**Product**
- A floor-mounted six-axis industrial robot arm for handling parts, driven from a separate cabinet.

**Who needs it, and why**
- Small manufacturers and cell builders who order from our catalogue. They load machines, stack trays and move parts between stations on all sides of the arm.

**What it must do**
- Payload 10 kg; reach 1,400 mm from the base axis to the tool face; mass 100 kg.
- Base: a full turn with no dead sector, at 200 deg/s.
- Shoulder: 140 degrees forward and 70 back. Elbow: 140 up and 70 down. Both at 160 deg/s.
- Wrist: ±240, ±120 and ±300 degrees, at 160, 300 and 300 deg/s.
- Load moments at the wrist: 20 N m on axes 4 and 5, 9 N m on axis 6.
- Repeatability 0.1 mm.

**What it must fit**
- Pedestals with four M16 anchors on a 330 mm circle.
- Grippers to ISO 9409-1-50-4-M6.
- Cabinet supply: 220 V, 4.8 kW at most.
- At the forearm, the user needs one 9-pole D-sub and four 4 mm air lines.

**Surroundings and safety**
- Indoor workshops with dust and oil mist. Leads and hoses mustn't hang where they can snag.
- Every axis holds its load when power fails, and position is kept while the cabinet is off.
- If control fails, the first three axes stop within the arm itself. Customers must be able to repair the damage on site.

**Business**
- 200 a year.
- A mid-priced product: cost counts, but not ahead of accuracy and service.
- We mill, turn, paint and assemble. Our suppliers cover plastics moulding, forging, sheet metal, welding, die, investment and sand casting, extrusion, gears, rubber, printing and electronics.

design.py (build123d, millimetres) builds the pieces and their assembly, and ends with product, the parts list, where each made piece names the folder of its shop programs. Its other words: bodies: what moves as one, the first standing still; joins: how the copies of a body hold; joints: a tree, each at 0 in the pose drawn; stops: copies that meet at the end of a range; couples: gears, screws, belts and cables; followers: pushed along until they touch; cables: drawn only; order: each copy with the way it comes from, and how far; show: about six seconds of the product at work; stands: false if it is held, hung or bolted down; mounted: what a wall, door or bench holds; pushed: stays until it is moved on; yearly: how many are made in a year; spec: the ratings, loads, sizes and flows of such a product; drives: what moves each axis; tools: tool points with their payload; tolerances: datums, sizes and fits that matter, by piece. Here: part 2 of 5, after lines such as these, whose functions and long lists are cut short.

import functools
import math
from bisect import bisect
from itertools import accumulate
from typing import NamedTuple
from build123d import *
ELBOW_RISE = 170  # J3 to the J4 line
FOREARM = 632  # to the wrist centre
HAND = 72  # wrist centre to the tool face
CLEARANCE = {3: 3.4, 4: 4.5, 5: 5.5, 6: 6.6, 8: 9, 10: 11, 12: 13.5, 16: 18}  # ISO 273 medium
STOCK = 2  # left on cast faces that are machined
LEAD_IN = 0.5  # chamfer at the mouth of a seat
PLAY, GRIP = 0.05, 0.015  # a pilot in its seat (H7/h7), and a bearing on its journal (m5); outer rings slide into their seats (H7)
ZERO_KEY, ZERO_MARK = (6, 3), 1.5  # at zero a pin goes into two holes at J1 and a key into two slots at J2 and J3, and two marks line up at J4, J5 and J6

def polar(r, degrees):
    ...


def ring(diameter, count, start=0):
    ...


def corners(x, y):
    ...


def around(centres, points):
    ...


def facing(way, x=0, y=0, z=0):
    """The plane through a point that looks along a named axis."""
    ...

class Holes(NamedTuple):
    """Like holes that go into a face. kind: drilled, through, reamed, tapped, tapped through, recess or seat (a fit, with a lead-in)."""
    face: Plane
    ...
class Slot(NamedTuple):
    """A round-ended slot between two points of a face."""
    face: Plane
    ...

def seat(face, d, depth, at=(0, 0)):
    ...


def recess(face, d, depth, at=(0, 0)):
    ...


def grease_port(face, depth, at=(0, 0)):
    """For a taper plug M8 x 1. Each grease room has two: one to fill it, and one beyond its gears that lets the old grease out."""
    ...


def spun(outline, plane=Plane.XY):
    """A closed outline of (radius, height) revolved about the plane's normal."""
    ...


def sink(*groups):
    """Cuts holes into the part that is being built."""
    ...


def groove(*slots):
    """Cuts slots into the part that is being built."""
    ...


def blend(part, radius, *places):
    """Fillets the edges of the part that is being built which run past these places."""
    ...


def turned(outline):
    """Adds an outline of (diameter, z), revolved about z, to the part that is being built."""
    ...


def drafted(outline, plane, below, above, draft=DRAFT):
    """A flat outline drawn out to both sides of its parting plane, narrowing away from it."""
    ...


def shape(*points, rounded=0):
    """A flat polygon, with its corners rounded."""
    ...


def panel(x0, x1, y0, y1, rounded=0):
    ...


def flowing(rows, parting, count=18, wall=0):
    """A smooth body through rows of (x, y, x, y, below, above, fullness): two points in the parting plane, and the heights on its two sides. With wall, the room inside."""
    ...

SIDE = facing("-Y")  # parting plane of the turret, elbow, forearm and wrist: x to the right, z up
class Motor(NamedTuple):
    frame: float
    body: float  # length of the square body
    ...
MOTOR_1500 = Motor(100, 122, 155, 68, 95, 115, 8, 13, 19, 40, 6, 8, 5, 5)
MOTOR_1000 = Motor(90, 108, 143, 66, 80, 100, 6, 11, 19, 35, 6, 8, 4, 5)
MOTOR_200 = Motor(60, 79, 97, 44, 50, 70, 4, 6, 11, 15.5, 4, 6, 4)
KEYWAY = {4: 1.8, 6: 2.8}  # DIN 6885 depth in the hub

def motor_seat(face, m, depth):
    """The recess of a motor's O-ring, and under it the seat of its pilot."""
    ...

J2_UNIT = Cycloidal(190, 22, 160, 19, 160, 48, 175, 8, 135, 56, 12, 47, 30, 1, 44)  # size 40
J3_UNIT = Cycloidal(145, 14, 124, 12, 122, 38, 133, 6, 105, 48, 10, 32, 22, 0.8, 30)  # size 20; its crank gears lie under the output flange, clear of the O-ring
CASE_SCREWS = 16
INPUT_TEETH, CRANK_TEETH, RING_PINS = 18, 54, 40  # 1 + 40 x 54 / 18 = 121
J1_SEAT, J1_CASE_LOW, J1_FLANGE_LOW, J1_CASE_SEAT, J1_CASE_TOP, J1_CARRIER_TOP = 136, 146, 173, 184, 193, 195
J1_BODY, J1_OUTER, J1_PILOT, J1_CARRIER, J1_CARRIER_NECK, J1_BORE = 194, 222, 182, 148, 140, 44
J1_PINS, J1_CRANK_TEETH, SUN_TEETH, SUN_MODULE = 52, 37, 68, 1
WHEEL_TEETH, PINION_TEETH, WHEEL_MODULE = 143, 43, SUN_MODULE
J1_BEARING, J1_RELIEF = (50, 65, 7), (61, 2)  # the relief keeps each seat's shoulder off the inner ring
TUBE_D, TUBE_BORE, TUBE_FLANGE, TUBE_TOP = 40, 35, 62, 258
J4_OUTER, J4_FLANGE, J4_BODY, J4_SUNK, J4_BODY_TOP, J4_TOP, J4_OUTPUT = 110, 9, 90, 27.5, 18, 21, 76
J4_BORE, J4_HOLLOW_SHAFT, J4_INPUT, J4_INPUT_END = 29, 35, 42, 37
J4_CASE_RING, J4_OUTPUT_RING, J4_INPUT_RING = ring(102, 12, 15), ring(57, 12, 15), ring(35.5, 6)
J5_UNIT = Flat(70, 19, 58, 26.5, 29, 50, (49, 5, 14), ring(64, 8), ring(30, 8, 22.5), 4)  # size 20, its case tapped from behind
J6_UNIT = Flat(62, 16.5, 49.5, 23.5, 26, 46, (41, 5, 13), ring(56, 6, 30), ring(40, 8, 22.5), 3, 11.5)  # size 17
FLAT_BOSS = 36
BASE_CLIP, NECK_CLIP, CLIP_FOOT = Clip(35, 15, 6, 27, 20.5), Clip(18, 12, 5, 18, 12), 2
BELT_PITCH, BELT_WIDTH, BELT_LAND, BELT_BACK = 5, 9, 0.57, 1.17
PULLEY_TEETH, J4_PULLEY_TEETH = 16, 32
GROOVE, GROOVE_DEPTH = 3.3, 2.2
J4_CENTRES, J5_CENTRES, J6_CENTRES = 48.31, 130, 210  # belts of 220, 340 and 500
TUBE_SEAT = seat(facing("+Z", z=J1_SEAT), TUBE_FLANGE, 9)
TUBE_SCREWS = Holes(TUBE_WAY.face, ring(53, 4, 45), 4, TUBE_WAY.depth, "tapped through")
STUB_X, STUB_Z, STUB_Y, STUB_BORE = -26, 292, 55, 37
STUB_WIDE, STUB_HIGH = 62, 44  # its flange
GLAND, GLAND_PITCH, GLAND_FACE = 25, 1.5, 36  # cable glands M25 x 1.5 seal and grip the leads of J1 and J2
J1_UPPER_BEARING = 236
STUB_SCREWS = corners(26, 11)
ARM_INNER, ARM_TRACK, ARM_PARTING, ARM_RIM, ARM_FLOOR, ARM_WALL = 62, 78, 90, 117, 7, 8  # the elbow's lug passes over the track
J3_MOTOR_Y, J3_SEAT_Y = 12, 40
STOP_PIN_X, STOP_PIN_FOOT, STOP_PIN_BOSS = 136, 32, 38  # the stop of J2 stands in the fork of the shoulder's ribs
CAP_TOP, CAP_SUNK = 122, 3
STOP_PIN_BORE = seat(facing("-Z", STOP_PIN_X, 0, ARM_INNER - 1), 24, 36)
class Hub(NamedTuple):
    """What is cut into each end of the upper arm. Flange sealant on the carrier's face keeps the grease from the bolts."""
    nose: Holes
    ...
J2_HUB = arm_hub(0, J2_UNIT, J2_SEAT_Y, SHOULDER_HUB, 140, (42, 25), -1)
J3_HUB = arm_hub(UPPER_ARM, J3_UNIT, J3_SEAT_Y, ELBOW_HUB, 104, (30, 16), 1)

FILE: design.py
# ---------------------------------------------------------------- elbow housing: origin on J3
SEAM_X, SEAM_R = -145, 59  # the face that the J4 reducer sits on
ELBOW_ROWS = [  # throat x, z; back x, z; half width; fullness
    (-148, 111, -148, 229, 59, 2), (-130, 109.5, -122, 230, 59, 2.1), (-113, 104, -85, 231, 58.5, 2.3), (-99, 94, -40, 224, 58, 2.7), (-90, 82, 4, 197, 58, 3),
    (-80, 66, 39, 152, 58, 3.2), (-78, 47, 63, 99, 57, 3.5), (-85, 25, 80, 48, 57, 4.2), (-88, 0, 88, 0, 57, 5), (-83, -29, 83, -29, 57, 5), (-69, -55, 69, -55, 56, 5),
    (-48, -74, 48, -74, 51, 4.5), (-26, -84.5, 26, -84.5, 42, 4), (-10, -88, 10, -88, 28, 3)]
ELBOW_WALL = 6
CUP_R, COLLAR_R, COLLAR_Y = 78, 83, 58
LID_TILT, LID_AT, LID_STEP, LID_HALF, LID_WAY = 28, 76, 50, 38.5, (59, 189)  # the rear cover's face: its slope, place, lower end and opening
J4_MOTOR_X, PLATE_THICK, BULKHEAD = -79, 4, 7
J4_MOTOR_Z = ELBOW_RISE - J4_CENTRES
PORT_X, PORT_Z, PORT_Y = -50, 166, 59
ELBOW_LUG_R, ELBOW_LUG_TOP, ELBOW_LUG_TURN, ELBOW_LUG_APEX = 86.5, 75.5, 141.5, 10  # a quarter ring on the collar, whose ends meet the buffers of J3
BELT_PORT_AT, BELT_PORT_Y = (-97, 138), 57  # a plugged port on the far side faces the middle of the J4 belt's free span, for the tension gauge

J4_PLANE = facing("-X", SEAM_X, 0, ELBOW_RISE)
LID_PLANE = Plane((polar(LID_AT, LID_TILT)[0], 0, polar(LID_AT, LID_TILT)[1]), x_dir=(0, 1, 0), z_dir=(polar(1, LID_TILT)[0], 0, polar(1, LID_TILT)[1]))
J4_SEAT = seat(J4_PLANE, J4_BODY, J4_SUNK - 6)
J4_CASE_THREADS = Holes(J4_PLANE, J4_CASE_RING, 4, 12, "tapped")
J3_SHROUD = recess(facing("+Y", y=COLLAR_Y), J3_UNIT.outer + 4, COLLAR_Y - J3_SEAT_Y)
J3_CASE_SEAT = seat(facing("+Y", y=J3_SEAT_Y), J3_UNIT.pilot, J3_UNIT.sunk + 1)
J3_CASE_THREADS = Holes(J3_CASE_SEAT.face, ring(J3_UNIT.circle, CASE_SCREWS), 6, 13, "tapped")
J3_MOTOR_WALL = J3_SEAT_Y - J3_CASE_SEAT.depth - J3_MOTOR_Y
J3_MOTOR_SEAL, J3_MOTOR_SEAT = motor_seat(facing("-Y", y=J3_MOTOR_Y), MOTOR_1000, J3_MOTOR_WALL)
J3_MOTOR_THREADS = Holes(J3_MOTOR_SEAL.face, ring(MOTOR_1000.circle, 4, 45), 6, 10.5, "tapped", run_out=2)  # they stay blind: the grease lies behind them
J3_PORT = grease_port(J3_MOTOR_SEAL.face, J3_MOTOR_WALL, (-54, 0))
ELBOW_PORT = recess(facing("+Y", PORT_X, PORT_Y, PORT_Z), STUB_BORE, 18)
ELBOW_STUB_THREADS = Holes(ELBOW_PORT.face, STUB_SCREWS, 4, 9, "tapped")
J4_PLATE_THREADS = Holes(facing("+X", J4_MOTOR_X - PLATE_THICK, 0, ELBOW_RISE), [(32.5, -11), (32.5, 8), (-32.5, 8), (-32.5, -11)], 4, BULKHEAD, "tapped through")
J4_PLATE_SEAT = panel(-38, 38, -25, 19, 10.5)
BELT_PORT = Holes(facing("+Y", BELT_PORT_AT[0], BELT_PORT_Y, BELT_PORT_AT[1]), [(0, 0)], 20, 12, "tapped through", GLAND_PITCH)
BELT_PORT_FACE = recess(BELT_PORT.face.offset(STOCK + 1), BELT_PORT.d + 12, STOCK + 1)
ELBOW_KEY = Slot(J3_SHROUD.face, (J3_SHROUD.d / 2 - 4, 0), (COLLAR_R + 6, 0), *ZERO_KEY)
ELBOW_MARK = Slot(facing("+Y", SEAM_X, SEAM_R + 1, ELBOW_RISE), (3, 0), (11, 0), ZERO_MARK, 2.5)
LID_THREADS = Holes(LID_PLANE, [(44, 75), (44, 145), (-44, 145), (-44, 75)], 4, 9, "tapped")
ELBOW_PLUG = Holes(facing("-Y", -104, -SEAM_R, ELBOW_RISE), [(0, 0)], 6, 9, "tapped through")  # for the user's fittings
J3_LEAD_Y, GROMMET_D = -37, 20
J3_LEAD_OUT = facing("+Z", 0, J3_LEAD_Y, CUP_R + ELBOW_WALL + 2)  # seat of the grommet
CUP = [(0, J3_MOTOR_Y - STOCK), (CUP_R - 6, J3_MOTOR_Y - STOCK), (CUP_R + 0.5, 0), (CUP_R - 1.2, -75), (0, -75)]


@functools.cache
def elbow_skin(wall=0):
    rows = [(*row[:5], *row[4:]) for row in ELBOW_ROWS]
    return flowing(rows[:8] if wall else rows, SIDE, 16 if wall else 30, wall)


def lid_block():
    """All that lies on the cover's side of its seam."""
    return extrude(LID_PLANE * panel(-70, 70, LID_STEP, 260), 60, mode=Mode.PRIVATE)


@functools.cache
def elbow_body():
    """The elbow housing as cast, with its cover still on it and before it is cored."""
    axis, wide, high = facing("+Y"), STUB_WIDE / 2 + 2, STUB_HIGH / 2 + 2
    with BuildSketch() as lug:
        Circle(ELBOW_LUG_R)
        Circle(J3_SHROUD.d / 2 - 2 * STOCK, mode=Mode.SUBTRACT)
        with Locations(polar(ELBOW_LUG_APEX, ELBOW_LUG_TURN)):
            Rectangle(100, 100, rotation=ELBOW_LUG_TURN - 45, align=Align.MIN, mode=Mode.INTERSECT)
    with BuildPart() as elbow:
        add(elbow_skin())
        add(spun([(0, 20), (COLLAR_R + 1.2, 20), (COLLAR_R, COLLAR_Y), (0, COLLAR_Y)], axis))
        add(drafted(panel(PORT_X - wide, PORT_X + wide, PORT_Z - high, PORT_Z + high, 6), SIDE.offset(-36), PORT_Y + STOCK - 36, 0, 2))
        add(spun([(0, -12), (BELT_PORT.d / 2 + 5, -12), (BELT_PORT.d / 2 + 4, STOCK), (0, STOCK)], BELT_PORT.face))
        floor = J3_SEAT_Y - J3_CASE_SEAT.depth + STOCK
        hollow = spun([(0, floor), (J3_UNIT.pilot / 2 - STOCK - 0.5, floor), (J3_UNIT.pilot / 2 - STOCK, J3_SEAT_Y + STOCK), (J3_SHROUD.d / 2 - STOCK - 0.7, J3_SEAT_Y + STOCK),
                       (J3_SHROUD.d / 2 - STOCK + 0.5, ELBOW_LUG_TOP + 1), (0, ELBOW_LUG_TOP + 1)], axis)
        add(hollow, mode=Mode.SUBTRACT)
        blend(elbow, 3, (-COLLAR_R - 1, J3_SEAT_Y, 0))  # skin to collar
        add(drafted(lug.sketch, SIDE.offset(-20), ELBOW_LUG_TOP - 20, 0).cut(hollow))
    return elbow.part


@functools.cache
def elbow_room():
    """The cup of the J3 motor, and the room of the J4 drive, which is open at the seam and at the cover."""
    plate = J4_PLATE_THREADS.face
    with BuildSketch() as bulkhead:
        with Locations((0, 26)):
            Rectangle(140, 86)
        Circle(29, mode=Mode.SUBTRACT)
        with Locations((0, -30)):
            SlotCenterToCenter(60, 52, rotation=90, mode=Mode.SUBTRACT)
    with BuildPart() as room:
        add(elbow_skin(ELBOW_WALL))
        split(bisect_by=J4_PLANE.offset(-J4_SEAT.depth), keep=Keep.BOTTOM)
        split(bisect_by=LID_PLANE.offset(-13), keep=Keep.BOTTOM)
        extrude(plate.offset(STOCK) * bulkhead.sketch, -BULKHEAD - STOCK, mode=Mode.SUBTRACT)
        extrude(ELBOW_PORT.face.offset(1 - ELBOW_PORT.depth) * panel(-STUB_WIDE / 2 - 1, STUB_WIDE / 2 + 1, -STUB_HIGH / 2 - 2, STUB_HIGH / 2 + 2, 6), ELBOW_PORT.depth, mode=Mode.SUBTRACT)
        add(spun([(0, -10), (BELT_PORT.d / 2 + 4, -10), (BELT_PORT.d / 2 + 5, 0), (0, 0)], BELT_PORT.face), mode=Mode.SUBTRACT)
        extrude(LID_PLANE.offset(-24) * panel(-LID_HALF, LID_HALF, *LID_WAY, 12), 30)
        add(spun([(0, -70), (CUP_R + ELBOW_WALL, -70), (CUP_R + ELBOW_WALL, 70), (0, 70)], facing("+Y")), mode=Mode.SUBTRACT)
        add(spun([(0, -J4_SEAT.depth - 2), (J4_BODY / 2 - STOCK, -J4_SEAT.depth - 2), (J4_BODY / 2 - STOCK, 10), (0, 10)], J4_PLANE))
        add(spun([(0, -8), (17, -8), (16, 0), (0, 0)], J3_LEAD_OUT), mode=Mode.SUBTRACT)
        add(spun(CUP, facing("+Y")))
        add(spun([(0, -18), (GROMMET_D / 2, -18), (GROMMET_D / 2, 2), (0, 2)], J3_LEAD_OUT))  # way for the leads of J3
    return room.part


def make_elbow_housing():
    with BuildPart() as elbow:
        add(elbow_body())
        add(lid_block(), mode=Mode.SUBTRACT)
        add(elbow_room(), mode=Mode.SUBTRACT)
        split(bisect_by=J4_PLANE, keep=Keep.BOTTOM)
        sink(recess(J3_SHROUD.face.offset(20), J3_SHROUD.d, 20), recess(J3_MOTOR_SEAL.face.offset(STOCK + 1), 2 * CUP_R - 22, STOCK + 1))
        extrude(ELBOW_PORT.face * panel(-37, 37, -30, 30), 5, mode=Mode.SUBTRACT)
        extrude(J4_PLATE_THREADS.face * J4_PLATE_SEAT, STOCK + 1, mode=Mode.SUBTRACT)
        sink(J4_SEAT, J4_CASE_THREADS, J3_SHROUD, J3_CASE_SEAT, J3_CASE_THREADS, J3_MOTOR_SEAL, J3_MOTOR_SEAT, J3_MOTOR_THREADS, J3_PORT, ELBOW_PORT, ELBOW_STUB_THREADS, J4_PLATE_THREADS, LID_THREADS,
             ELBOW_PLUG, BELT_PORT_FACE, BELT_PORT)
        groove(ELBOW_KEY, ELBOW_MARK)
    return elbow.part


LID_SEAT, LID_WALL = 4, 4  # the cover's screws bear so far above its face
LID_HOLLOW = panel(1 - LID_HALF, LID_HALF - 1, LID_WAY[0] - 2, LID_WAY[1] + 10, 20)
LID_HOLES = Holes(facing("+Z", z=LID_SEAT), LID_THREADS.at, CLEARANCE[4], LID_SEAT)
LID_WELLS = Holes(facing("+Z", z=24), LID_THREADS.at, 9, 24 - LID_SEAT, "recess")


@functools.cache
def lid_body():
    """The elbow's rear cover as cast, before it is cored: the back of the elbow's skin, lying on its face."""
    with BuildPart() as lid:
        add(LID_PLANE.to_local_coords(elbow_skin()))
        add(drafted(panel(-70, 70, LID_STEP + 0.8, 260), Plane.XY.offset(-STOCK), 0, 50), mode=Mode.INTERSECT)
    return lid.part


@functools.cache
def lid_room():
    with BuildPart() as room:
        add(LID_PLANE.to_local_coords(elbow_skin(LID_WALL)))
        add(drafted(LID_HOLLOW, Plane.XY.offset(-STOCK - 1), 0, 40, 3), mode=Mode.INTERSECT)
    return room.part


def make_elbow_cover():
    with BuildPart() as lid:
        add(lid_body())
        add(lid_room(), mode=Mode.SUBTRACT)
        sink(recess(facing("-Z", 0, 130, -STOCK), 260, STOCK), LID_WELLS, LID_HOLES)
    return lid.part


# ---------------------------------------------------------------- forearm: origin on the wrist centre, x toward the elbow
SEAM = FOREARM + SEAM_X
SEAM_GAP = 5
FORK_END, NECK_FLANGE, NECK_SPIGOT, NECK_WEB, NECK_WALL = 288, 10, (76, 3), 8, 5
NECK_ROWS = [(296, 46, 47, 3.4), (340, 46, 46.5, 3.2), (390, 46, 46, 2.5), (418, 47, 47, 2.1), (436, 52.5, 52.5, 2), (456, 57.5, 57.5, 2), (SEAM - SEAM_GAP + STOCK, SEAM_R, SEAM_R, 2)]  # x, half height, half width, fullness
NECK_CLEAR = 54.5  # the flange is faced behind, outside this radius
USER_X, USER_Y, USER_PLATE, USER_WINDOW = 346, 50, (80, 54), (60, 36)  # user connections, on the far side
FORK_NOSE, FORK_HIGH, FORK_HIGH_AT, FORK_CROWN = 43, 50.5, 205, 2.5  # half heights at the cover's face, and the rise between
FORK_HALF, DECK_Y, CHEEK_Y, CROTCH, FORK_WALL = 54, 45, 37, 80, 4.5
FORK_FLANGE = 12  # the end wall is thick enough to feed the block of the near bolts as the casting freezes
CROTCH_FLAT = 32  # above and below it the crotch slopes back at 45 degrees, clear of a tool at both ends of J5
COVER_END, COVER_HIGH, COVER_WALL, COVER_SEAT = 258, 16, 3.5, 4
FORK_ARC = (FORK_HIGH_AT ** 2 + FORK_HIGH ** 2 - FORK_NOSE ** 2) / (2 * (FORK_HIGH - FORK_NOSE))  # radius of the top and bottom edges
WRIST_MOTORS = (J5_CENTRES, J6_CENTRES)
PLATE_SLOTS = [(-20, 37), (20, 37), (0, -37)]


def fork_edge(x, inset=0):
    return FORK_HIGH - FORK_ARC + math.sqrt((FORK_ARC - inset) ** 2 - (x - FORK_HIGH_AT) ** 2)


def fork_outline(end, inset=0):
    """The forearm seen from the side, from its round nose to a square end."""
    x, z = polar(FORK_NOSE - inset, 90 + math.degrees(math.asin(FORK_HIGH_AT / (FORK_ARC - FORK_NOSE))))
    high = fork_edge(end, inset)
    with BuildSketch() as side:
        with BuildLine():
            ThreePointArc((x, z), (inset - FORK_NOSE, 0), (x, -z))
            ThreePointArc((x, -z), (end / 2, -fork_edge(end / 2, inset)), (end, -high))
            Line((end, -high), (end, high))
            ThreePointArc((end, high), (end / 2, fork_edge(end / 2, inset)), (x, z))
        make_face()
    return side.sketch


COVER_SCREWS = [(x, side * z) for side in (1, -1) for x, z in [polar(FORK_NOSE - 4, 145), *((x, fork_edge(x, 4)) for x in (66, 162, COVER_END - 7))]]
FORK_SIDES = (facing("-Y", y=-FORK_HALF), facing("+Y", y=FORK_HALF))  # near, far
DECKS = [side.offset(DECK_Y - FORK_HALF) for side in FORK_SIDES]
COVER_THREADS = [Holes(side, COVER_SCREWS, 3, 8.5, "tapped") for side in FORK_SIDES]
CHEEK_CAP, CHEEK_CAP_THICK, CHEEK_CAP_SEAT = 70, 5, 56  # the bearing cap in the near cheek
J5_PAD_Y, J5_PAD_END, J5_PLATE_THICK = 50, 74, 3  # the reducer lies in the far cheek, flush with a pad, and a plate ties the two together
J5_PAD = facing("+Y", y=J5_PAD_Y)
CHEEK_SEATS = [seat(DECKS[0], CHEEK_CAP_SEAT, DECK_Y - CHEEK_Y), seat(J5_PAD, J5_UNIT.outer, J5_PAD_Y - CHEEK_Y)]
CHEEK_THREADS = [Holes(DECKS[0], ring(63, 8, 22.5), 3, DECK_Y - CHEEK_Y, "tapped through"), Holes(J5_PAD, around([(43, 0)], corners(12, 29)), 4, J5_PAD_Y - CHEEK_Y, "tapped through")]
DECK_THREADS = [Holes(deck, [(x + u, up * v) for u, v in PLATE_SLOTS], 4, DECK_Y - CHEEK_Y, "tapped through") for deck, x, up in zip(DECKS, WRIST_MOTORS[::-1], (1, -1))]
NECK_PILOT = NECK_SPIGOT[0] - 2 * PLAY
FORK_SEAT = seat(facing("+X", FORK_END), NECK_SPIGOT[0], FORK_FLANGE + 1)
FORK_THREADS = Holes(FORK_SEAT.face, corners(45, 40), 6, 12, "tapped")
FORK_DOWEL = Holes(FORK_SEAT.face, [(44, 0)], 4, 6, "reamed")
NECK_BOLTS = Holes(facing("-X", FORK_END), FORK_THREADS.at, CLEARANCE[6], NECK_FLANGE)
NECK_DOWEL = Holes(NECK_BOLTS.face, [(-44, 0)], 4, 6, "reamed")
NECK_SKIRT = recess(facing("+X", SEAM - SEAM_GAP), J4_OUTER + 1.4, J4_FLANGE + 5.5 - SEAM_GAP)
NECK_CUP = recess(NECK_SKIRT.face.offset(-NECK_SKIRT.depth), J4_BODY + 3, J4_BODY_TOP + 1 - SEAM_GAP - NECK_SKIRT.depth)
NECK_SEAT = seat(NECK_CUP.face.offset(-NECK_CUP.depth), J4_OUTPUT, J4_TOP - J4_BODY_TOP - 1)
SLEEVE_COLLAR = recess(facing("+X", SEAM - J4_TOP), 45, 2)  # the reducer shuts the sleeve's collar in
SLEEVE_SEAT = seat(SLEEVE_COLLAR.face.offset(-SLEEVE_COLLAR.depth), 42, NECK_WEB - SLEEVE_COLLAR.depth)
NECK_SCREWS = Holes(SLEEVE_COLLAR.face, J4_OUTPUT_RING, CLEARANCE[4], NECK_WEB)
WEB_FACE = recess(facing("-X", SEAM - J4_TOP - NECK_WEB - STOCK), 66, STOCK)
USER_THREADS = Holes(facing("+Y", USER_X, USER_Y), corners(35, 20), 3, 7, "tapped", run_out=2)
CLIP_SPACER = (5.3, 10, 16)  # it goes in after the neck's screws, and brings the clip to the axis of J4
NECK_CLIP_THREAD = Holes(facing("+Y", 322, -32, 13), [(0, 0)], NECK_CLIP.screw, 8.5, "tapped", run_out=1.5)  # behind the user plate
NECK_CLIP_FOOT = NECK_CLIP_THREAD.face.offset(CLIP_SPACER[2])
NECK_MARK = Slot(facing("+Y", SEAM - SEAM_GAP, SEAM_R + 1), (-4, 0), (-12, 0), ZERO_MARK, 2.5)  # it stops short of the face that the seam's seal runs on
FORK_MARK = Slot(facing("+Z", z=FORK_NOSE + FORK_CROWN), (0, CHEEK_Y - 2), (0, CHEEK_Y + 6), ZERO_MARK, 3)


@functools.cache
def neck_body():
    """The forearm's neck as cast, before it is cored."""
    high, (long, wide) = fork_edge(FORK_END) + FORK_CROWN / 2, USER_PLATE
    with BuildPart() as neck:
        add(drafted(panel(FORK_END - NECK_SPIGOT[1] - STOCK - 1.5, FORK_END + NECK_FLANGE + STOCK + 1.5, -high, high), SIDE, FORK_HALF, FORK_HALF))
        extrude(facing("+X", FORK_END - 20) * panel(-FORK_HALF, FORK_HALF, -high - 1, high + 1, 9), 50, mode=Mode.INTERSECT)
        add(flowing([(x, -h, x, h, w, w, n) for x, h, w, n in NECK_ROWS], SIDE))
        add(drafted(panel(USER_X - long / 2 - 1, USER_X + long / 2 + 1, -wide / 2 - 1, wide / 2 + 1, 5), SIDE.offset(-28), USER_Y + STOCK - 28, 0, 2))
    return neck.part


@functools.cache
def neck_room():
    web, mouth = WEB_FACE.face.origin.X, NECK_SPIGOT[0] / 2 - 5
    with BuildPart() as room:
        add(flowing([(x, -h, x, h, w, w, n) for x, h, w, n in [(FORK_END + NECK_FLANGE + 4, *NECK_ROWS[0][1:]), *NECK_ROWS[1:-2], (web, *NECK_ROWS[-2][1:])]], SIDE, 16, NECK_WALL))
        add(spun([(0, FORK_END - 15), (mouth, FORK_END - 15), (mouth, web - 40), (SLEEVE_SEAT.d / 2 - STOCK, web - 40), (SLEEVE_SEAT.d / 2 - STOCK, web + 13), (NECK_CUP.d / 2 - STOCK, web + 14),
                  (NECK_CUP.d / 2 - STOCK, SEAM - 10), (NECK_SKIRT.d / 2 - STOCK, SEAM - 10), (NECK_SKIRT.d / 2 - STOCK, SEAM + 5), (0, SEAM + 5)], facing("+X")))
        add(spun([(0, 0), (6, 0), (7, -13), (0, -13)], NECK_CLIP_THREAD.face), mode=Mode.SUBTRACT)
    return room.part


def make_forearm_neck():
    spigot, long = NECK_PILOT / 2, NECK_SPIGOT[1]
    with BuildPart() as neck:
        add(neck_body())
        add(neck_room(), mode=Mode.SUBTRACT)
        add(spun([(0, FORK_END - 12), (80, FORK_END - 12), (80, FORK_END), (spigot, FORK_END), (spigot, FORK_END - long + LEAD_IN), (spigot - LEAD_IN, FORK_END - long), (0, FORK_END - long)], facing("+X")), mode=Mode.SUBTRACT)
        back = FORK_END + NECK_FLANGE
        add(spun([(NECK_CLEAR, back), (80, back), (80, back + 5), (NECK_CLEAR, back + 5)], facing("+X")), mode=Mode.SUBTRACT)
        extrude(USER_THREADS.face * panel(-43, 43, -30, 30), 4, mode=Mode.SUBTRACT)
        with BuildSketch(USER_THREADS.face):
            RectangleRounded(*USER_WINDOW, 5.5)
        extrude(amount=-16, mode=Mode.SUBTRACT)
        sink(recess(NECK_SKIRT.face.offset(STOCK), 2 * SEAM_R + 4, STOCK), NECK_SKIRT, NECK_CUP, NECK_SEAT, SLEEVE_COLLAR, SLEEVE_SEAT, NECK_SCREWS, WEB_FACE, NECK_BOLTS, NECK_DOWEL, USER_THREADS, NECK_CLIP_THREAD)
        groove(NECK_MARK)
    return neck.part


@functools.cache
def belt_bay():
    """The outline of the room under a forearm cover, with the bosses of its screws."""
    with BuildSketch() as bay:
        add(fork_outline(COVER_END - FORK_WALL, FORK_WALL))
        with Locations(*COVER_SCREWS):
            Circle(3.5, mode=Mode.SUBTRACT)
        fillet([v for v in bay.vertices() if min(math.dist((v.X, v.Y), p) for p in COVER_SCREWS) < 3.6], 4.2)
    return bay.sketch


@functools.cache
def short_bay():
    """The far bay, behind the pad of the J5 reducer."""
    with BuildSketch() as bay:
        add(belt_bay())
        add(panel(J5_PAD_END, COVER_END, -60, 60), mode=Mode.INTERSECT)
        fillet(bay.vertices().group_by(Axis.X)[0], 6)
    return bay.sketch


def fork_gap(front, high):
    """The air between the cheeks."""
    plan = panel(front, CROTCH, -CHEEK_Y, CHEEK_Y, 8)
    with BuildPart() as gap:
        extrude(plan, high, both=True)
        for side in (1, -1):
            extrude(Plane.XY.offset(side * CROTCH_FLAT) * plan, (high - CROTCH_FLAT) * math.sqrt(2), dir=(1, 0, side))
    return gap.part


@functools.cache
def fork_body():
    """The forearm's fork as cast, before it is cored."""
    half = FORK_HALF + STOCK
    with BuildPart() as fork:
        add(Solid.make_loft([SIDE.offset(k * half / 2).from_local_coords(fork_outline(FORK_END + STOCK + 2 - k, inset).wire()) for k, inset in enumerate((-FORK_CROWN, 1 - FORK_CROWN, 0.2))]))
        mirror(about=SIDE)
    return fork.part


@functools.cache
def fork_room():
    """The gap of the fork, the room of the motors, and the bays of the belts with their stock."""
    wall = [(CROTCH + 6, CROTCH_FLAT - 2), (CROTCH + 78 - CROTCH_FLAT, 70)]
    with BuildPart() as room:
        extrude(SIDE * fork_outline(FORK_END - FORK_FLANGE, FORK_WALL - 0.5), CHEEK_Y, both=True)
        extrude(SIDE * shape((-60, -70), *[(x, -z) for x, z in wall[::-1]], *wall, (-60, 70)), CHEEK_Y, both=True, mode=Mode.SUBTRACT)
        add(fork_gap(-70, 60))
        for x, rear in zip(WRIST_MOTORS, DECKS):  # a motor goes through both decks; the one behind it leaves room for two fingers at its plugs
            extrude(SIDE * panel(x - 33, x + 33, -31.5, 31.5, 5), DECK_Y + 4, both=True)
            extrude(rear.offset(4) * panel(x - 22, x + 22, -41.5, 41.5, 5), CHEEK_Y - DECK_Y - 5)
        for deck in DECKS:
            extrude(deck.offset(STOCK) * fork_outline(COVER_END - 11, 10), FORK_HALF - DECK_Y + 4)
        extrude(DECKS[1] * panel(-FORK_NOSE, J5_PAD_END + STOCK, -FORK_HIGH, FORK_HIGH), J5_PAD_Y + STOCK - DECK_Y, mode=Mode.SUBTRACT)
        for cheek in CHEEK_SEATS:
            add(spun([(0, -cheek.depth - 4), (cheek.d / 2 - STOCK, -cheek.depth - 4), (cheek.d / 2 - STOCK, 4), (0, 4)], cheek.face))
        add(spun([(0, -FORK_FLANGE - 4), (FORK_SEAT.d / 2 - STOCK, -FORK_FLANGE - 4), (FORK_SEAT.d / 2 - STOCK, 10), (0, 10)], FORK_SEAT.face))
    return room.part


def make_forearm_fork():
    with BuildPart() as fork:
        add(fork_body())
        add(fork_room(), mode=Mode.SUBTRACT)
        sink(recess(FORK_SEAT.face.offset(6), 180, 6))
        for side, deep in zip(FORK_SIDES, (belt_bay(), short_bay())):
            extrude(side * panel(-60, FORK_END + 10, -60, 60), 5, mode=Mode.SUBTRACT)
            extrude(side * deep, DECK_Y - FORK_HALF, mode=Mode.SUBTRACT)
        extrude(FORK_SIDES[1] * belt_bay(), J5_PAD_Y - FORK_HALF, mode=Mode.SUBTRACT)
        sink(*COVER_THREADS, *CHEEK_SEATS, *CHEEK_THREADS, *DECK_THREADS, FORK_SEAT, FORK_THREADS, FORK_DOWEL)
        groove(FORK_MARK)
    return fork.part


COVER_HOLES = Holes(facing("+Z", z=COVER_SEAT), COVER_SCREWS, CLEARANCE[3], COVER_SEAT)
COVER_WELLS = Holes(facing("+Z", z=COVER_HIGH), COVER_SCREWS, 9, COVER_HIGH - COVER_SEAT, "recess")


@functools.cache
def cover_body():
    """A forearm cover as cast, before it is cored: a tray with a round shoulder."""
    with BuildPart() as cover:
        add(drafted(fork_outline(COVER_END, 0.5), Plane.XY.offset(-STOCK), 0, COVER_HIGH + STOCK, 3))
        fillet([e for e in cover.faces().sort_by(Axis.Z)[-1].edges() if e.center().X < COVER_END - 5], 6)
    return cover.part


@functools.cache
def cover_room():
    with BuildPart() as room:
        add(drafted(fork_outline(COVER_END - 13, 9.5), Plane.XY.offset(-STOCK - 1), 0, COVER_HIGH - COVER_WALL + STOCK + 1, 3))
        fillet([e for e in room.edges() if e.center().X > COVER_END - 18 and e.bounding_box().size.Z > 5], 6)
        fillet(room.faces().sort_by(Axis.Z)[-1].edges(), 3)
    return room.part


def make_forearm_cover():
    with BuildPart() as cover:
        add(cover_body())
        add(cover_room(), mode=Mode.SUBTRACT)
        split(bisect_by=Plane.XY, keep=Keep.TOP)
        sink(COVER_WELLS, COVER_HOLES)
    return cover.part


# ---------------------------------------------------------------- wrist: origin on its centre, the nose along -x
WRIST_R, WRIST_HALF, NOSE_R, NOSE_FACE = 37, 35.5, 35, 36
J5_OUTPUT_Y, WRIST_FAR, WRIST_WEB = J5_PAD_Y - J5_UNIT.top, J5_PAD_Y - J5_UNIT.long - 1, 7
TRUNNION_Y, TRUNNION_D, TRUNNION_RIM = 30, 38, 51.5

J5_WELL = recess(facing("+Y", y=WRIST_FAR), J5_UNIT.nose + 1.5, WRIST_FAR - J5_OUTPUT_Y - 2)
J5_SEAT = seat(facing("+Y", y=J5_OUTPUT_Y + 2), J5_UNIT.output, 2)
J5_SCREWS = Holes(facing("+Y", y=J5_OUTPUT_Y), J5_UNIT.output_ring, CLEARANCE[4], WRIST_WEB)
TRUNNION_WELL = recess(facing("-Y", y=-WRIST_HALF), TRUNNION_RIM + 1.5, WRIST_HALF - TRUNNION_Y)
GEAR_ROOM = seat(facing("-Y", y=-TRUNNION_Y), TRUNNION_D, TRUNNION_Y + J5_OUTPUT_Y - WRIST_WEB)
TRUNNION_THREADS = Holes(GEAR_ROOM.face, ring(45, 4, 45), 3, 7, "tapped")
NOSE_SEAT = seat(facing("-X", -NOSE_FACE), FLAT_BOSS, J6_UNIT.boss + 1)
PINION_ROOM = recess(NOSE_SEAT.face.offset(-NOSE_SEAT.depth), 25, NOSE_FACE - NOSE_SEAT.depth - 12)
NOSE_THREADS = Holes(NOSE_SEAT.face, J6_UNIT.case_ring, 3, 7, "tapped", run_out=1.5)
WRIST_PORTS = [Holes(Plane(SIDE.location * Rot(0, 0, turn) * facing("+X", WRIST_R + 0.5).location), [(0, 0)], 8, 11, "tapped", 1, 9) for turn in (30, -30)]  # the mitre gears' grease
WRIST_MARK = Slot(J5_WELL.face, (0, 3 - WRIST_R), (0, -WRIST_R - 2), ZERO_MARK, 3)

@functools.cache
def wrist_body():
    """The wrist housing as cast: a drum and a nose."""
    half = WRIST_HALF + STOCK
    with BuildPart() as wrist:
        add(spun([(0, -half), (WRIST_R - 0.5, -half), (WRIST_R + 0.5, 0), (WRIST_R - 0.5, half), (0, half)], SIDE))
        add(spun([(0, 0), (NOSE_R, 0), (NOSE_R, NOSE_FACE + 0.3), (0, NOSE_FACE + 2.8)], facing("-X")))
        blend(wrist, 3, *[(-25, y, z) for y, z in corners(22, 27)])  # drum to nose
        add(spun([(0, 30), (NOSE_R - 1, 30), (NOSE_R - 1, NOSE_FACE + STOCK), (0, NOSE_FACE + STOCK + 2.5)], facing("-X")))  # stock on the seat of the reducer
        add(spun([(0, -half), (15, -half), (12, -4), (0, -4)], facing("+Y")), mode=Mode.SUBTRACT)
        add(spun([(0, half), (21, half), (19, J5_OUTPUT_Y + 4), (0, J5_OUTPUT_Y + 4)], facing("+Y")), mode=Mode.SUBTRACT)
        split(bisect_by=J5_WELL.face.offset(STOCK), keep=Keep.BOTTOM)
    return wrist.part


def make_wrist_housing():
    with BuildPart() as wrist:
        add(wrist_body())
        sink(*[recess(face.offset(6), 110, 6) for face in (J5_WELL.face, TRUNNION_WELL.face, NOSE_SEAT.face)])
        sink(J5_WELL, J5_SEAT, J5_SCREWS, TRUNNION_WELL, GEAR_ROOM, TRUNNION_THREADS, NOSE_SEAT, PINION_ROOM, NOSE_THREADS, *WRIST_PORTS)
        groove(WRIST_MARK)
    return wrist.part


# ---------------------------------------------------------------- gears and pulleys
BACKLASH = 0.06  # of each gear, in modules


def spur(module, teeth):
    """The outline of an involute gear of 20 degrees, with a tooth on +x."""
    pitch = module * teeth / 2
    base, root, tip = pitch * math.cos(math.radians(20)), pitch - 1.25 * module, pitch + module
    roll = lambda r: math.degrees(math.tan(a := math.acos(min(base / r, 1))) - a)
    half = lambda r: math.degrees((math.pi / 2 - BACKLASH) / teeth) + roll(pitch) - roll(r)
    low, edges = max(base, root), []
    for k in range(teeth):
        at = lambda r, side, turn=360 * k / teeth: polar(r, turn + side * half(r))
        for side in (-1, 1):
            edges.append(Edge.make_three_point_arc(at(low, side), at(pitch, side), at(tip, side)))
            if low > root:
                edges.append(Edge.make_line(at(root, side), at(low, side)))
        edges += [Edge.make_line(at(tip, -1), at(tip, 1)), Edge.make_line(at(root, 1), at(root, -1, 360 * (k + 1) / teeth))]
    return Face(Wire(edges))


def cut_teeth(module, teeth, low, high):
    """Cuts teeth into the blank that is being built."""
    gaps = Face(Wire.make_circle(module * (teeth / 2 + 1) + 0.5), [spur(module, teeth).outer_wire()])
    extrude(Pos(0, 0, low) * gaps, high - low, dir=(0, 0, 1), mode=Mode.SUBTRACT)


def cut_keyway(bore, key, low, high):
    extrude(Plane.XY.offset(low) * panel(0, bore / 2 + KEYWAY[key], -key / 2, key / 2), high - low, mode=Mode.SUBTRACT)


class InputGear(NamedTuple):
    """A gear on a motor's shaft; z = 0 is the motor's face."""
    motor: Motor
    module: float
    teeth: int
    stem: float
    low: float
    high: float
    screw: int  # length of the end screw

    @property
    def outline(self):
        m, tip, hole = self.motor, self.module * (self.teeth + 2), CLEARANCE[self.motor.end_thread]
        start, neck = m.shoulder + 1, min(m.reach + 6, self.low)
        stem = [(INPUT_HUB, neck), (self.stem, neck), (self.stem, self.low)] if self.stem else [(INPUT_HUB, self.low)]
        return [(m.shaft + 1, start), (INPUT_HUB - 1, start), (INPUT_HUB, start + 0.5), *stem, (tip, self.low), (tip, self.high - 0.5), (tip - 1, self.high),
                (hole, self.high), (hole, m.reach), (m.shaft, m.reach), (m.shaft, start + 0.5)]


INPUT_HUB = 30
J1_PINION = InputGear(MOTOR_1500, WHEEL_MODULE, PINION_TEETH, 0, 41, 53, 25)
J2_INPUT = InputGear(MOTOR_1500, J2_UNIT.module, INPUT_TEETH, 15, 82, 94, 65)
J3_INPUT = InputGear(MOTOR_1000, J3_UNIT.module, INPUT_TEETH, 12, 57, 69, 45)
KEY_RELIEF = 4  # width of the groove that a blind keyway runs out into


def key_relief(m):
    """That groove, at the floor of a motor gear's bore."""
    return recess(Plane.XY.offset(m.reach), m.shaft + 2 * KEYWAY[m.key] + 0.8, KEY_RELIEF)


def input_gear(gear):
    with BuildPart() as part:
        turned(gear.outline)
        sink(key_relief(gear.motor))
        cut_keyway(gear.motor.shaft, gear.motor.key, gear.motor.shoulder, gear.motor.reach - KEY_RELIEF)
        cut_teeth(gear.module, gear.teeth, gear.low, gear.high)
    return part.part


def make_j1_pinion():
    return input_gear(J1_PINION)


def make_j2_input_gear():
    return input_gear(J2_INPUT)


def make_j3_input_gear():
    return input_gear(J3_INPUT)


WHEEL_LOW, WHEEL_TOP = J1_CARRIER_TOP - J1_BEARING[2], J1_UPPER_BEARING + J1_BEARING[2]  # heights above the floor
SUN_FACE, WHEEL_FACE, WHEEL_NECK, WHEEL_BORE = (196, 204), (225.5, 235), 55, 43  # the hob runs out between the two
WHEEL_JOURNAL = J1_BEARING[0] + GRIP
SUN_TIP, WHEEL_TIP = SUN_MODULE * (SUN_TEETH + 2), WHEEL_MODULE * (WHEEL_TEETH + 2)
CENTRE_GEAR = [(WHEEL_BORE, WHEEL_LOW), (J1_BEARING[0] - 1, WHEEL_LOW), (WHEEL_JOURNAL, WHEEL_LOW + 0.5), (WHEEL_JOURNAL, J1_CARRIER_TOP), (WHEEL_NECK, J1_CARRIER_TOP),
               (WHEEL_NECK, SUN_FACE[0]), (SUN_TIP, SUN_FACE[0]), (SUN_TIP, SUN_FACE[1]), (WHEEL_NECK, SUN_FACE[1]), (WHEEL_NECK, WHEEL_FACE[0]), (WHEEL_TIP, WHEEL_FACE[0]),
               (WHEEL_TIP, WHEEL_FACE[1]), (WHEEL_NECK, WHEEL_FACE[1]), (WHEEL_NECK, J1_UPPER_BEARING - 0.2), (WHEEL_JOURNAL, J1_UPPER_BEARING - 0.2),
               (WHEEL_JOURNAL, WHEEL_TOP - 0.8), (J1_BEARING[0] - 1, WHEEL_TOP - 0.3), (WHEEL_BORE, WHEEL_TOP - 0.3)]


def make_centre_gear():
    with BuildPart() as gear:
        turned(CENTRE_GEAR)
        cut_teeth(SUN_MODULE, SUN_TEETH, *SUN_FACE)
        cut_teeth(WHEEL_MODULE, WHEEL_TEETH, *WHEEL_FACE)
    return gear.part


def pitch_radius(teeth):
    return teeth * BELT_PITCH / (2 * math.pi)


def pulley_tip(teeth):
    return round(2 * (pitch_radius(teeth) - BELT_LAND), 1)


def cut_grooves(teeth, low, high):
    with BuildSketch(Plane.XY.offset(low)) as grooves:
        with PolarLocations(pulley_tip(teeth) / 2 - GROOVE_DEPTH + 3, teeth):
            SlotOverall(6, GROOVE)
    extrude(grooves.sketch, high - low, mode=Mode.SUBTRACT)


PULLEY_BORE, PULLEY_SEAT, PULLEY_WELL, PULLEY_HUB, PULLEY_FLANGE = MOTOR_200.shaft, 10, 16, 14.5, 28  # z = 0 is the shaft's shoulder
PULLEY_WASHER = (PULLEY_WELL - 0.5, 2.5)  # thick enough to bridge the bore under the screw's pull
PULLEY_TIP = pulley_tip(PULLEY_TEETH)
MOTOR_PULLEY_FACE, WRIST_PULLEY_FACE, J4_PULLEY_FACE = (3.5, 14), (2, 13), (9.5, 20)
J4_PULLEY_HUB, J4_PULLEY_FLANGE = 47, 54


def small_pulley(rim):
    top = rim[-1][1]
    return [(PULLEY_BORE + 0.6, 0), (PULLEY_HUB, 0), (PULLEY_HUB, 2), *rim, (PULLEY_WELL, top), (PULLEY_WELL, PULLEY_SEAT), (PULLEY_BORE, PULLEY_SEAT), (PULLEY_BORE, 0.3)]


MOTOR_PULLEY = small_pulley([(PULLEY_FLANGE, 2), (PULLEY_FLANGE, MOTOR_PULLEY_FACE[0]), (PULLEY_TIP, MOTOR_PULLEY_FACE[0]), (PULLEY_TIP, MOTOR_PULLEY_FACE[1])])
WRIST_PULLEY = small_pulley([(PULLEY_TIP, 2), (PULLEY_TIP, WRIST_PULLEY_FACE[1]), (PULLEY_FLANGE, WRIST_PULLEY_FACE[1]), (PULLEY_FLANGE, WRIST_PULLEY_FACE[1] + 1.5)])
J4_PULLEY = [(J4_BORE, 0), (J4_INPUT, 0), (J4_INPUT, -2.5), (J4_INPUT + 1, -3), (J4_PULLEY_HUB, -3), (J4_PULLEY_HUB, J4_PULLEY_FACE[0] - 1.5), (J4_PULLEY_FLANGE, J4_PULLEY_FACE[0] - 1.5),
             (J4_PULLEY_FLANGE, J4_PULLEY_FACE[0]), (pulley_tip(J4_PULLEY_TEETH), J4_PULLEY_FACE[0]), (pulley_tip(J4_PULLEY_TEETH), J4_PULLEY_FACE[1]), (J4_BORE, J4_PULLEY_FACE[1])]
J4_PULLEY_HOLES = Holes(facing("+Z", z=J4_PULLEY_FACE[1]), J4_INPUT_RING, CLEARANCE[3], J4_PULLEY_FACE[1])


def make_motor_pulley():
    with BuildPart() as pulley:
        turned(MOTOR_PULLEY)
        cut_keyway(PULLEY_BORE, MOTOR_200.key, 0, MOTOR_PULLEY_FACE[1])
        cut_grooves(PULLEY_TEETH, *MOTOR_PULLEY_FACE)
    return pulley.part


def make_wrist_pulley():
    with BuildPart() as pulley:
        turned(WRIST_PULLEY)
        cut_keyway(PULLEY_BORE, MOTOR_200.key, 0, WRIST_PULLEY_FACE[1] + 1.5)
        cut_grooves(PULLEY_TEETH, *WRIST_PULLEY_FACE)
    return pulley.part


def make_j4_pulley():
    with BuildPart() as pulley:
        turned(J4_PULLEY)
        cut_grooves(J4_PULLEY_TEETH, *J4_PULLEY_FACE)
        sink(J4_PULLEY_HOLES)
    return pulley.part


# ---------------------------------------------------------------- turned pieces
TUBE_LOW = J1_SEAT - TUBE_SEAT.depth  # heights above the floor
TUBE_GROOVE = (143, 145.7, 40.8)  # from, to, root: O-ring 40 x 2
CABLE_TUBE = [(TUBE_BORE + 2, TUBE_LOW), (TUBE_FLANGE - 1.1, TUBE_LOW), (TUBE_FLANGE - 0.1, TUBE_LOW + 0.5), (TUBE_FLANGE - 0.1, TUBE_LOW + 4), (J1_BORE - 0.2, TUBE_LOW + 4),
              (J1_BORE - 0.2, TUBE_GROOVE[0]), (TUBE_GROOVE[2], TUBE_GROOVE[0]), (TUBE_GROOVE[2], TUBE_GROOVE[1]), (J1_BORE - 0.2, TUBE_GROOVE[1]), (J1_BORE - 0.2, 149),
              (TUBE_D, 153), (TUBE_D, TUBE_TOP - 2), (TUBE_D - 1.4, TUBE_TOP), (TUBE_BORE + 1, TUBE_TOP), (TUBE_BORE, TUBE_TOP - 0.5), (TUBE_BORE, TUBE_LOW + 1)]
TUBE_HOLES = Holes(facing("+Z", z=TUBE_LOW + 4), TUBE_SCREWS.at, CLEARANCE[4], 4)


def make_cable_tube():
    with BuildPart() as tube:
        turned(CABLE_TUBE)
        sink(TUBE_HOLES)
    return tube.part


SLEEVE_D, SLEEVE_BORE, SLEEVE_LENGTH = 28, 25, 87  # z = 0 is the inner face of the neck's web; both mouths are flared
CABLE_SLEEVE = [(SLEEVE_BORE + 5, -2), (SLEEVE_SEAT.d - 1, -2), (SLEEVE_SEAT.d + 0.08, 0), (SLEEVE_SEAT.d + 0.08, SLEEVE_SEAT.depth), (SLEEVE_COLLAR.d - 0.4, SLEEVE_SEAT.depth),
                (SLEEVE_COLLAR.d - 0.4, NECK_WEB - 0.2), (SLEEVE_D, NECK_WEB - 0.2), (SLEEVE_D, SLEEVE_LENGTH), (SLEEVE_BORE + 1.6, SLEEVE_LENGTH), (SLEEVE_BORE, SLEEVE_LENGTH - 3),
                (SLEEVE_BORE, 4), (SLEEVE_BORE + 2, 0)]


def make_cable_sleeve():
    with BuildPart() as sleeve:
        turned(CABLE_SLEEVE)
    return sleeve.part


class Cap(NamedTuple):
    """The round cap that covers the bolts in a hub of the upper arm; z = 0 is the arm's rim."""
    d: float
    hub: Hub

    @property
    def outline(self):
        spigot, top = self.hub.cap.d - 0.2, CAP_TOP - ARM_RIM
        return [(CLEARANCE[8], -CAP_SUNK), (spigot - 1, -CAP_SUNK), (spigot, 0.5 - CAP_SUNK), (spigot, 0.2), (self.d, 0.2), (self.d, top - 2), (self.d - 4, top), (CLEARANCE[8], top)]

    @property
    def wells(self):
        return Holes(facing("+Z", z=CAP_TOP - ARM_RIM), self.hub.screws.at, 10, self.hub.screws.d, "recess")

    @property
    def holes(self):
        return Holes(self.wells.face.offset(-self.wells.depth), self.wells.at, CLEARANCE[self.hub.screws.d], CAP_TOP - ARM_RIM + CAP_SUNK - self.wells.depth)


SHOULDER_CAP, ELBOW_CAP = Cap(184, J2_HUB), Cap(154, J3_HUB)


def joint_cap(cap):
    with BuildPart() as part:
        turned(cap.outline)
        sink(cap.wells, cap.holes)
    return part.part


def make_shoulder_cap():
    return joint_cap(SHOULDER_CAP)


def make_elbow_cap():
    return joint_cap(ELBOW_CAP)


STUB_D, STUB_LENGTH, STUB_PLATE, STUB_ROUND = 43, 36, 5, 68
BUSH_COLLAR = (41, 2)  # shut in between the stub and its casting
CONDUIT_STUB = [(BUSH_COLLAR[0], 0), (STUB_ROUND, 0), (STUB_ROUND, STUB_PLATE), (STUB_D, STUB_PLATE), (STUB_D, STUB_LENGTH - 1), (STUB_D - 2, STUB_LENGTH),
                (STUB_BORE + 2, STUB_LENGTH), (STUB_BORE, STUB_LENGTH - 1), (STUB_BORE, BUSH_COLLAR[1]), BUSH_COLLAR]
STUB_HOLES = Holes(facing("+Z", z=STUB_PLATE), STUB_SCREWS, CLEARANCE[4], STUB_PLATE)


def make_conduit_stub():
    with BuildPart() as stub:
        turned(CONDUIT_STUB)
        Box(STUB_WIDE, STUB_HIGH, 3 * STUB_LENGTH, mode=Mode.INTERSECT)
        sink(STUB_HOLES)
    return stub.part


# The stop pin of J2 stands in a bore of the upper arm, and meets the turret's ledge and the boss under the shoulder
PIN_SPIGOT, PIN_CORE, PIN_COLLAR, PIN_SLEEVE, PIN_LENGTH = (STOP_PIN_BORE.d - 0.02, STOP_PIN_BORE.depth - 1), 22, 25, (32, 4, 30), 33  # spigot: across, long; sleeve: across, from, to
STOP_PIN = [(0, -PIN_SPIGOT[1]), (PIN_SPIGOT[0] - 2, -PIN_SPIGOT[1]), (PIN_SPIGOT[0], 1 - PIN_SPIGOT[1]), (PIN_SPIGOT[0], 0), (STOP_PIN_FOOT, 0), (STOP_PIN_FOOT, 2), (PIN_COLLAR, PIN_SLEEVE[1]),
            (PIN_CORE, PIN_SLEEVE[1]), (PIN_CORE, PIN_SLEEVE[2]), (PIN_COLLAR, PIN_SLEEVE[2]), (PIN_COLLAR, PIN_LENGTH - 2), (PIN_CORE - 1, PIN_LENGTH), (0, PIN_LENGTH)]
PIN_THREAD = Holes(facing("-Z", z=-PIN_SPIGOT[1]), [(0, 0)], 8, 14, "tapped")


def make_stop_pin():
    with BuildPart() as pin:
        turned(STOP_PIN)
        sink(PIN_THREAD)
    return pin.part


# The near side of the wrist; z is the distance from the wrist centre along -y
WRIST_BEARING, SHAFT_BEARING = (30, 42, 7), (12, 21, 5)
WRIST_JOURNAL, WRIST_BORE = WRIST_BEARING[0] + GRIP, WRIST_BEARING[1] + 0.01  # m5, H7
SHAFT_JOURNAL, SHAFT_BORE = SHAFT_BEARING[0] + 0.01, SHAFT_BEARING[1] + 0.01  # k5, H7
PULLEY_Y = DECK_Y + MOTOR_200.shoulder
TRUNNION_IN, TRUNNION_FLANGE, WRIST_BEARING_Y = 22, 35, 41
TRUNNION_GROOVE = (25, 27, 35.6)  # from, to, root: O-ring 35 x 1.5
SHAFT_BEARINGS_Y = (TRUNNION_IN, PULLEY_Y - SHAFT_BEARING[2])
TRUNNION = [(SHAFT_BEARING[1] + 0.6, TRUNNION_IN), (TRUNNION_D - 1, TRUNNION_IN), (TRUNNION_D - 0.02, TRUNNION_IN + 0.5), (TRUNNION_D - 0.02, TRUNNION_GROOVE[0]),
            (TRUNNION_GROOVE[2], TRUNNION_GROOVE[0]), (TRUNNION_GROOVE[2], TRUNNION_GROOVE[1]), (TRUNNION_D - 0.02, TRUNNION_GROOVE[1]), (TRUNNION_D - 0.02, TRUNNION_Y), (TRUNNION_RIM, TRUNNION_Y),
            (TRUNNION_RIM, TRUNNION_FLANGE), (33, TRUNNION_FLANGE), (33, WRIST_BEARING_Y - 0.3), (WRIST_JOURNAL, WRIST_BEARING_Y - 0.3), (WRIST_JOURNAL, PULLEY_Y - 0.5),
            (WRIST_BEARING[0] - 1, PULLEY_Y), (SHAFT_BEARING[1] + 0.6, PULLEY_Y), (SHAFT_BORE, PULLEY_Y - 0.3), (SHAFT_BORE, SHAFT_BEARINGS_Y[1] - 0.2), (18.5, SHAFT_BEARINGS_Y[1] - 0.2),
            (18.5, TRUNNION_IN + SHAFT_BEARING[2]), (SHAFT_BORE, TRUNNION_IN + SHAFT_BEARING[2]), (SHAFT_BORE, TRUNNION_IN + 0.3)]
TRUNNION_HOLES = Holes(facing("+Z", z=TRUNNION_FLANGE), TRUNNION_THREADS.at, CLEARANCE[3], TRUNNION_FLANGE - TRUNNION_Y)
BEARING_CAP = [(WRIST_BEARING[1] + 0.6, WRIST_BEARING_Y), (CHEEK_CAP_SEAT - 1, WRIST_BEARING_Y), (CHEEK_CAP_SEAT - 0.02, WRIST_BEARING_Y + 0.5), (CHEEK_CAP_SEAT - 0.02, DECK_Y), (CHEEK_CAP, DECK_Y),
               (CHEEK_CAP, DECK_Y + CHEEK_CAP_THICK), (39, DECK_Y + CHEEK_CAP_THICK), (39, WRIST_BEARING_Y + WRIST_BEARING[2]), (WRIST_BORE, WRIST_BEARING_Y + WRIST_BEARING[2]),
               (WRIST_BORE, WRIST_BEARING_Y + 0.3)]
BEARING_CAP_HOLES = Holes(facing("+Z", z=DECK_Y + CHEEK_CAP_THICK), CHEEK_THREADS[0].at, CLEARANCE[3], CHEEK_CAP_THICK)
MITRE_TEETH, MITRE_BORE, MITRE_HUB, MITRE_BACK, MITRE_FRONT, MITRE_SCREW = 20, 8, 16, 20, 8, 16.5
MITRE_SHIM = (MITRE_BORE, 14, 0.5)  # DIN 988, behind each gear; it is chosen in steps of 0.1 from the measured housing, for a backlash of 0.05 to 0.1
MITRE_SEAT = MITRE_BACK + MITRE_SHIM[2]
SHAFT_END, SHAFT_FLAT, SHAFT_KEY = PULLEY_Y + PULLEY_SEAT - 0.5, 3.5, (4, 4, 8)
CROSS_SHAFT = [(0, MITRE_FRONT), (MITRE_BORE - 0.8, MITRE_FRONT), (MITRE_BORE - 0.02, MITRE_FRONT + 0.4), (MITRE_BORE - 0.02, MITRE_SEAT), (14.5, MITRE_SEAT), (14.5, TRUNNION_IN),
               (SHAFT_JOURNAL, TRUNNION_IN), (SHAFT_JOURNAL, PULLEY_Y - 0.8), (PULLEY_BORE - 0.02, PULLEY_Y - 0.3),
               (PULLEY_BORE - 0.02, SHAFT_END - 0.3), (PULLEY_BORE - 0.6, SHAFT_END), (0, SHAFT_END)]
SPACER_FROM = TRUNNION_IN + SHAFT_BEARING[2]  # the pulley's screw clamps both inner rings through the spacer, and not through their balls
BEARING_SPACER = [(SHAFT_BEARING[0] + 0.1, SPACER_FROM), (14.5, SPACER_FROM), (14.5, SHAFT_BEARINGS_Y[1]), (SHAFT_BEARING[0] + 0.1, SHAFT_BEARINGS_Y[1])]
SHAFT_THREAD = Holes(facing("+Z", z=SHAFT_END), [(0, 0)], 4, 10.5, "tapped")
KEY_SEAT = facing("+X", PULLEY_BORE / 2 - 2.4, 0, PULLEY_Y + 4.4)  # floor of the keyway, at its middle


def make_trunnion():
    with BuildPart() as trunnion:
        turned(TRUNNION)
        sink(TRUNNION_HOLES)
    return trunnion.part


def make_bearing_cap():
    with BuildPart() as cap:
        turned(BEARING_CAP)
        sink(BEARING_CAP_HOLES)
    return cap.part


def make_bearing_spacer():
    with BuildPart() as spacer:
        turned(BEARING_SPACER)
    return spacer.part


def make_cross_shaft():
    with BuildPart() as shaft:
        turned(CROSS_SHAFT)
        with BuildSketch(KEY_SEAT):
            SlotOverall(SHAFT_KEY[2], SHAFT_KEY[0], rotation=90)
        extrude(amount=5, mode=Mode.SUBTRACT)
        extrude(facing("+X", SHAFT_FLAT, 0, MITRE_SCREW) * panel(-5, 5, -2, 2), 2, mode=Mode.SUBTRACT)  # flat for the gear's set screw
        sink(SHAFT_THREAD)
    return shaft.part


# The nose; z is the distance from the wrist centre
NOSE_RING_FROM, NOSE_LIP, NOSE_RING_TO = NOSE_FACE + 0.3, NOSE_FACE + J6_UNIT.long, 55  # it sheathes the case of J6, and its lip lies under the screws
NOSE_RING = [(J6_UNIT.outer + 1.1, NOSE_RING_FROM), (2 * NOSE_R, NOSE_RING_FROM), (2 * NOSE_R, NOSE_RING_TO - 5), (2 * NOSE_R - 6, NOSE_RING_TO), (J6_UNIT.nose + 0.5, NOSE_RING_TO),
             (J6_UNIT.nose + 0.5, NOSE_LIP), (J6_UNIT.outer + 0.1, NOSE_LIP), (J6_UNIT.outer + 0.1, NOSE_RING_FROM + 0.5)]
NOSE_RING_HOLES = Holes(facing("+Z", z=NOSE_RING_TO), J6_UNIT.case_ring, CLEARANCE[3], NOSE_RING_TO - NOSE_LIP)
NOSE_MARK = Slot(NOSE_RING_HOLES.face, (5 - NOSE_R, 0), (-NOSE_R - 2, 0), ZERO_MARK, 1)
# Tool flange ISO 9409-1-50-4-M6: centring diameters 31.5 H7 and 63 h8, four M6 and a pin hole 6 H7 on a circle of 50
FLANGE_D, FLANGE_BORE, FLANGE_CIRCLE, FLANGE_SEAT = 63, 31.5, 50, NOSE_FACE + J6_UNIT.top
TOOL_FLANGE = [(J6_UNIT.output, FLANGE_SEAT), (J6_UNIT.output, FLANGE_SEAT - 1.2), (J6_UNIT.output + 0.6, FLANGE_SEAT - 1.5), (FLANGE_D - 1, FLANGE_SEAT - 1.5), (FLANGE_D, FLANGE_SEAT - 1),
               (FLANGE_D, HAND - 1), (FLANGE_D - 2, HAND), (FLANGE_BORE + 1, HAND), (FLANGE_BORE, HAND - 0.5), (FLANGE_BORE, HAND - 6), (12, HAND - 6), (12, FLANGE_SEAT)]
TOOL_FACE = facing("+Z", z=HAND)
TOOL_THREADS = Holes(TOOL_FACE, ring(FLANGE_CIRCLE, 4, 45), 6, HAND - FLANGE_SEAT + 1.5, "tapped through")
TOOL_PIN = Holes(TOOL_FACE, ring(FLANGE_CIRCLE, 1, 90), 6, 6, "reamed")
FLANGE_WELLS = Holes(TOOL_FACE, J6_UNIT.output_ring, 6, 4, "recess")
FLANGE_HOLES = Holes(TOOL_FACE.offset(-FLANGE_WELLS.depth), J6_UNIT.output_ring, CLEARANCE[3], HAND - FLANGE_SEAT - FLANGE_WELLS.depth)
FLANGE_MARK = Slot(TOOL_FACE, (3 - FLANGE_D / 2, 0), (-FLANGE_D / 2 - 2, 0), ZERO_MARK, 2)


def make_nose_ring():
    with BuildPart() as nose:
        turned(NOSE_RING)
        sink(NOSE_RING_HOLES)
        groove(NOSE_MARK)
    return nose.part


def make_tool_flange():
    with BuildPart() as flange:
        turned(TOOL_FLANGE)
        sink(TOOL_THREADS, TOOL_PIN, FLANGE_WELLS, FLANGE_HOLES)
        groove(FLANGE_MARK)
    return flange.part


# ---------------------------------------------------------------- plates: each is an outline as the laser cuts it, and the holes that are drilled afterwards
def plate(outline, thick, *drilled):
    with BuildPart() as part:
        extrude(outline, thick, dir=(0, 0, 1))
        sink(*drilled)
    return part.part


def threads(thick, at, d, fine=0):
    return Holes(facing("+Z", z=thick), at, d, thick, "tapped through", fine)


def pierce(points, d):
    with Locations(*points):
        Circle(d / 2, mode=Mode.SUBTRACT)


class Socket(NamedTuple):
    """A box receptacle, and its place on the connector plate."""
    at: tuple
    flange: float
    pitch: float  # of its screws
    screw: int
    rear: float
    shell: float
    long: float  # from the plate

    @property
    def holes(self):
        return corners(self.pitch / 2, self.pitch / 2)


PANEL_THICK = 4  # the connector plate and the user plate
SIGNAL_SOCKET = Socket((-30, 26), 33.3, 27, 3, 26, 28.6, 14)  # MIL-DTL-26482, shell 18, insert 18-32
POWER_SOCKET = Socket((21, 8), 63.5, 49.2, 4, 50, 57.2, 22)  # MIL-DTL-5015, shell 36, insert 36-7
SOCKETS, SOCKET_FLANGE, SOCKET_SUNK = (SIGNAL_SOCKET, POWER_SOCKET), 4, 12
BASE_UNIONS, BASE_DSUB, EARTH_AT = [(x, -36) for x in (2, 16, 30, 44)], (-30, -36), (-44, -14)
USER_UNIONS, USER_DSUB = [(x, 9) for x in (-21, -7, 7, 21)], (0, -9)
DSUB_SCREWS = [(-12.5, 0), (12.5, 0)]  # D-sub 9, DIN 41652
DSUB_REAR = shape((-8.25, -5.35), (8.25, -5.35), (10.15, 5.35), (-10.15, 5.35), rounded=2.6)  # its rear shell, 19.3 x 10.7
DSUB_CUT_OUT = offset(DSUB_REAR, 0.35)
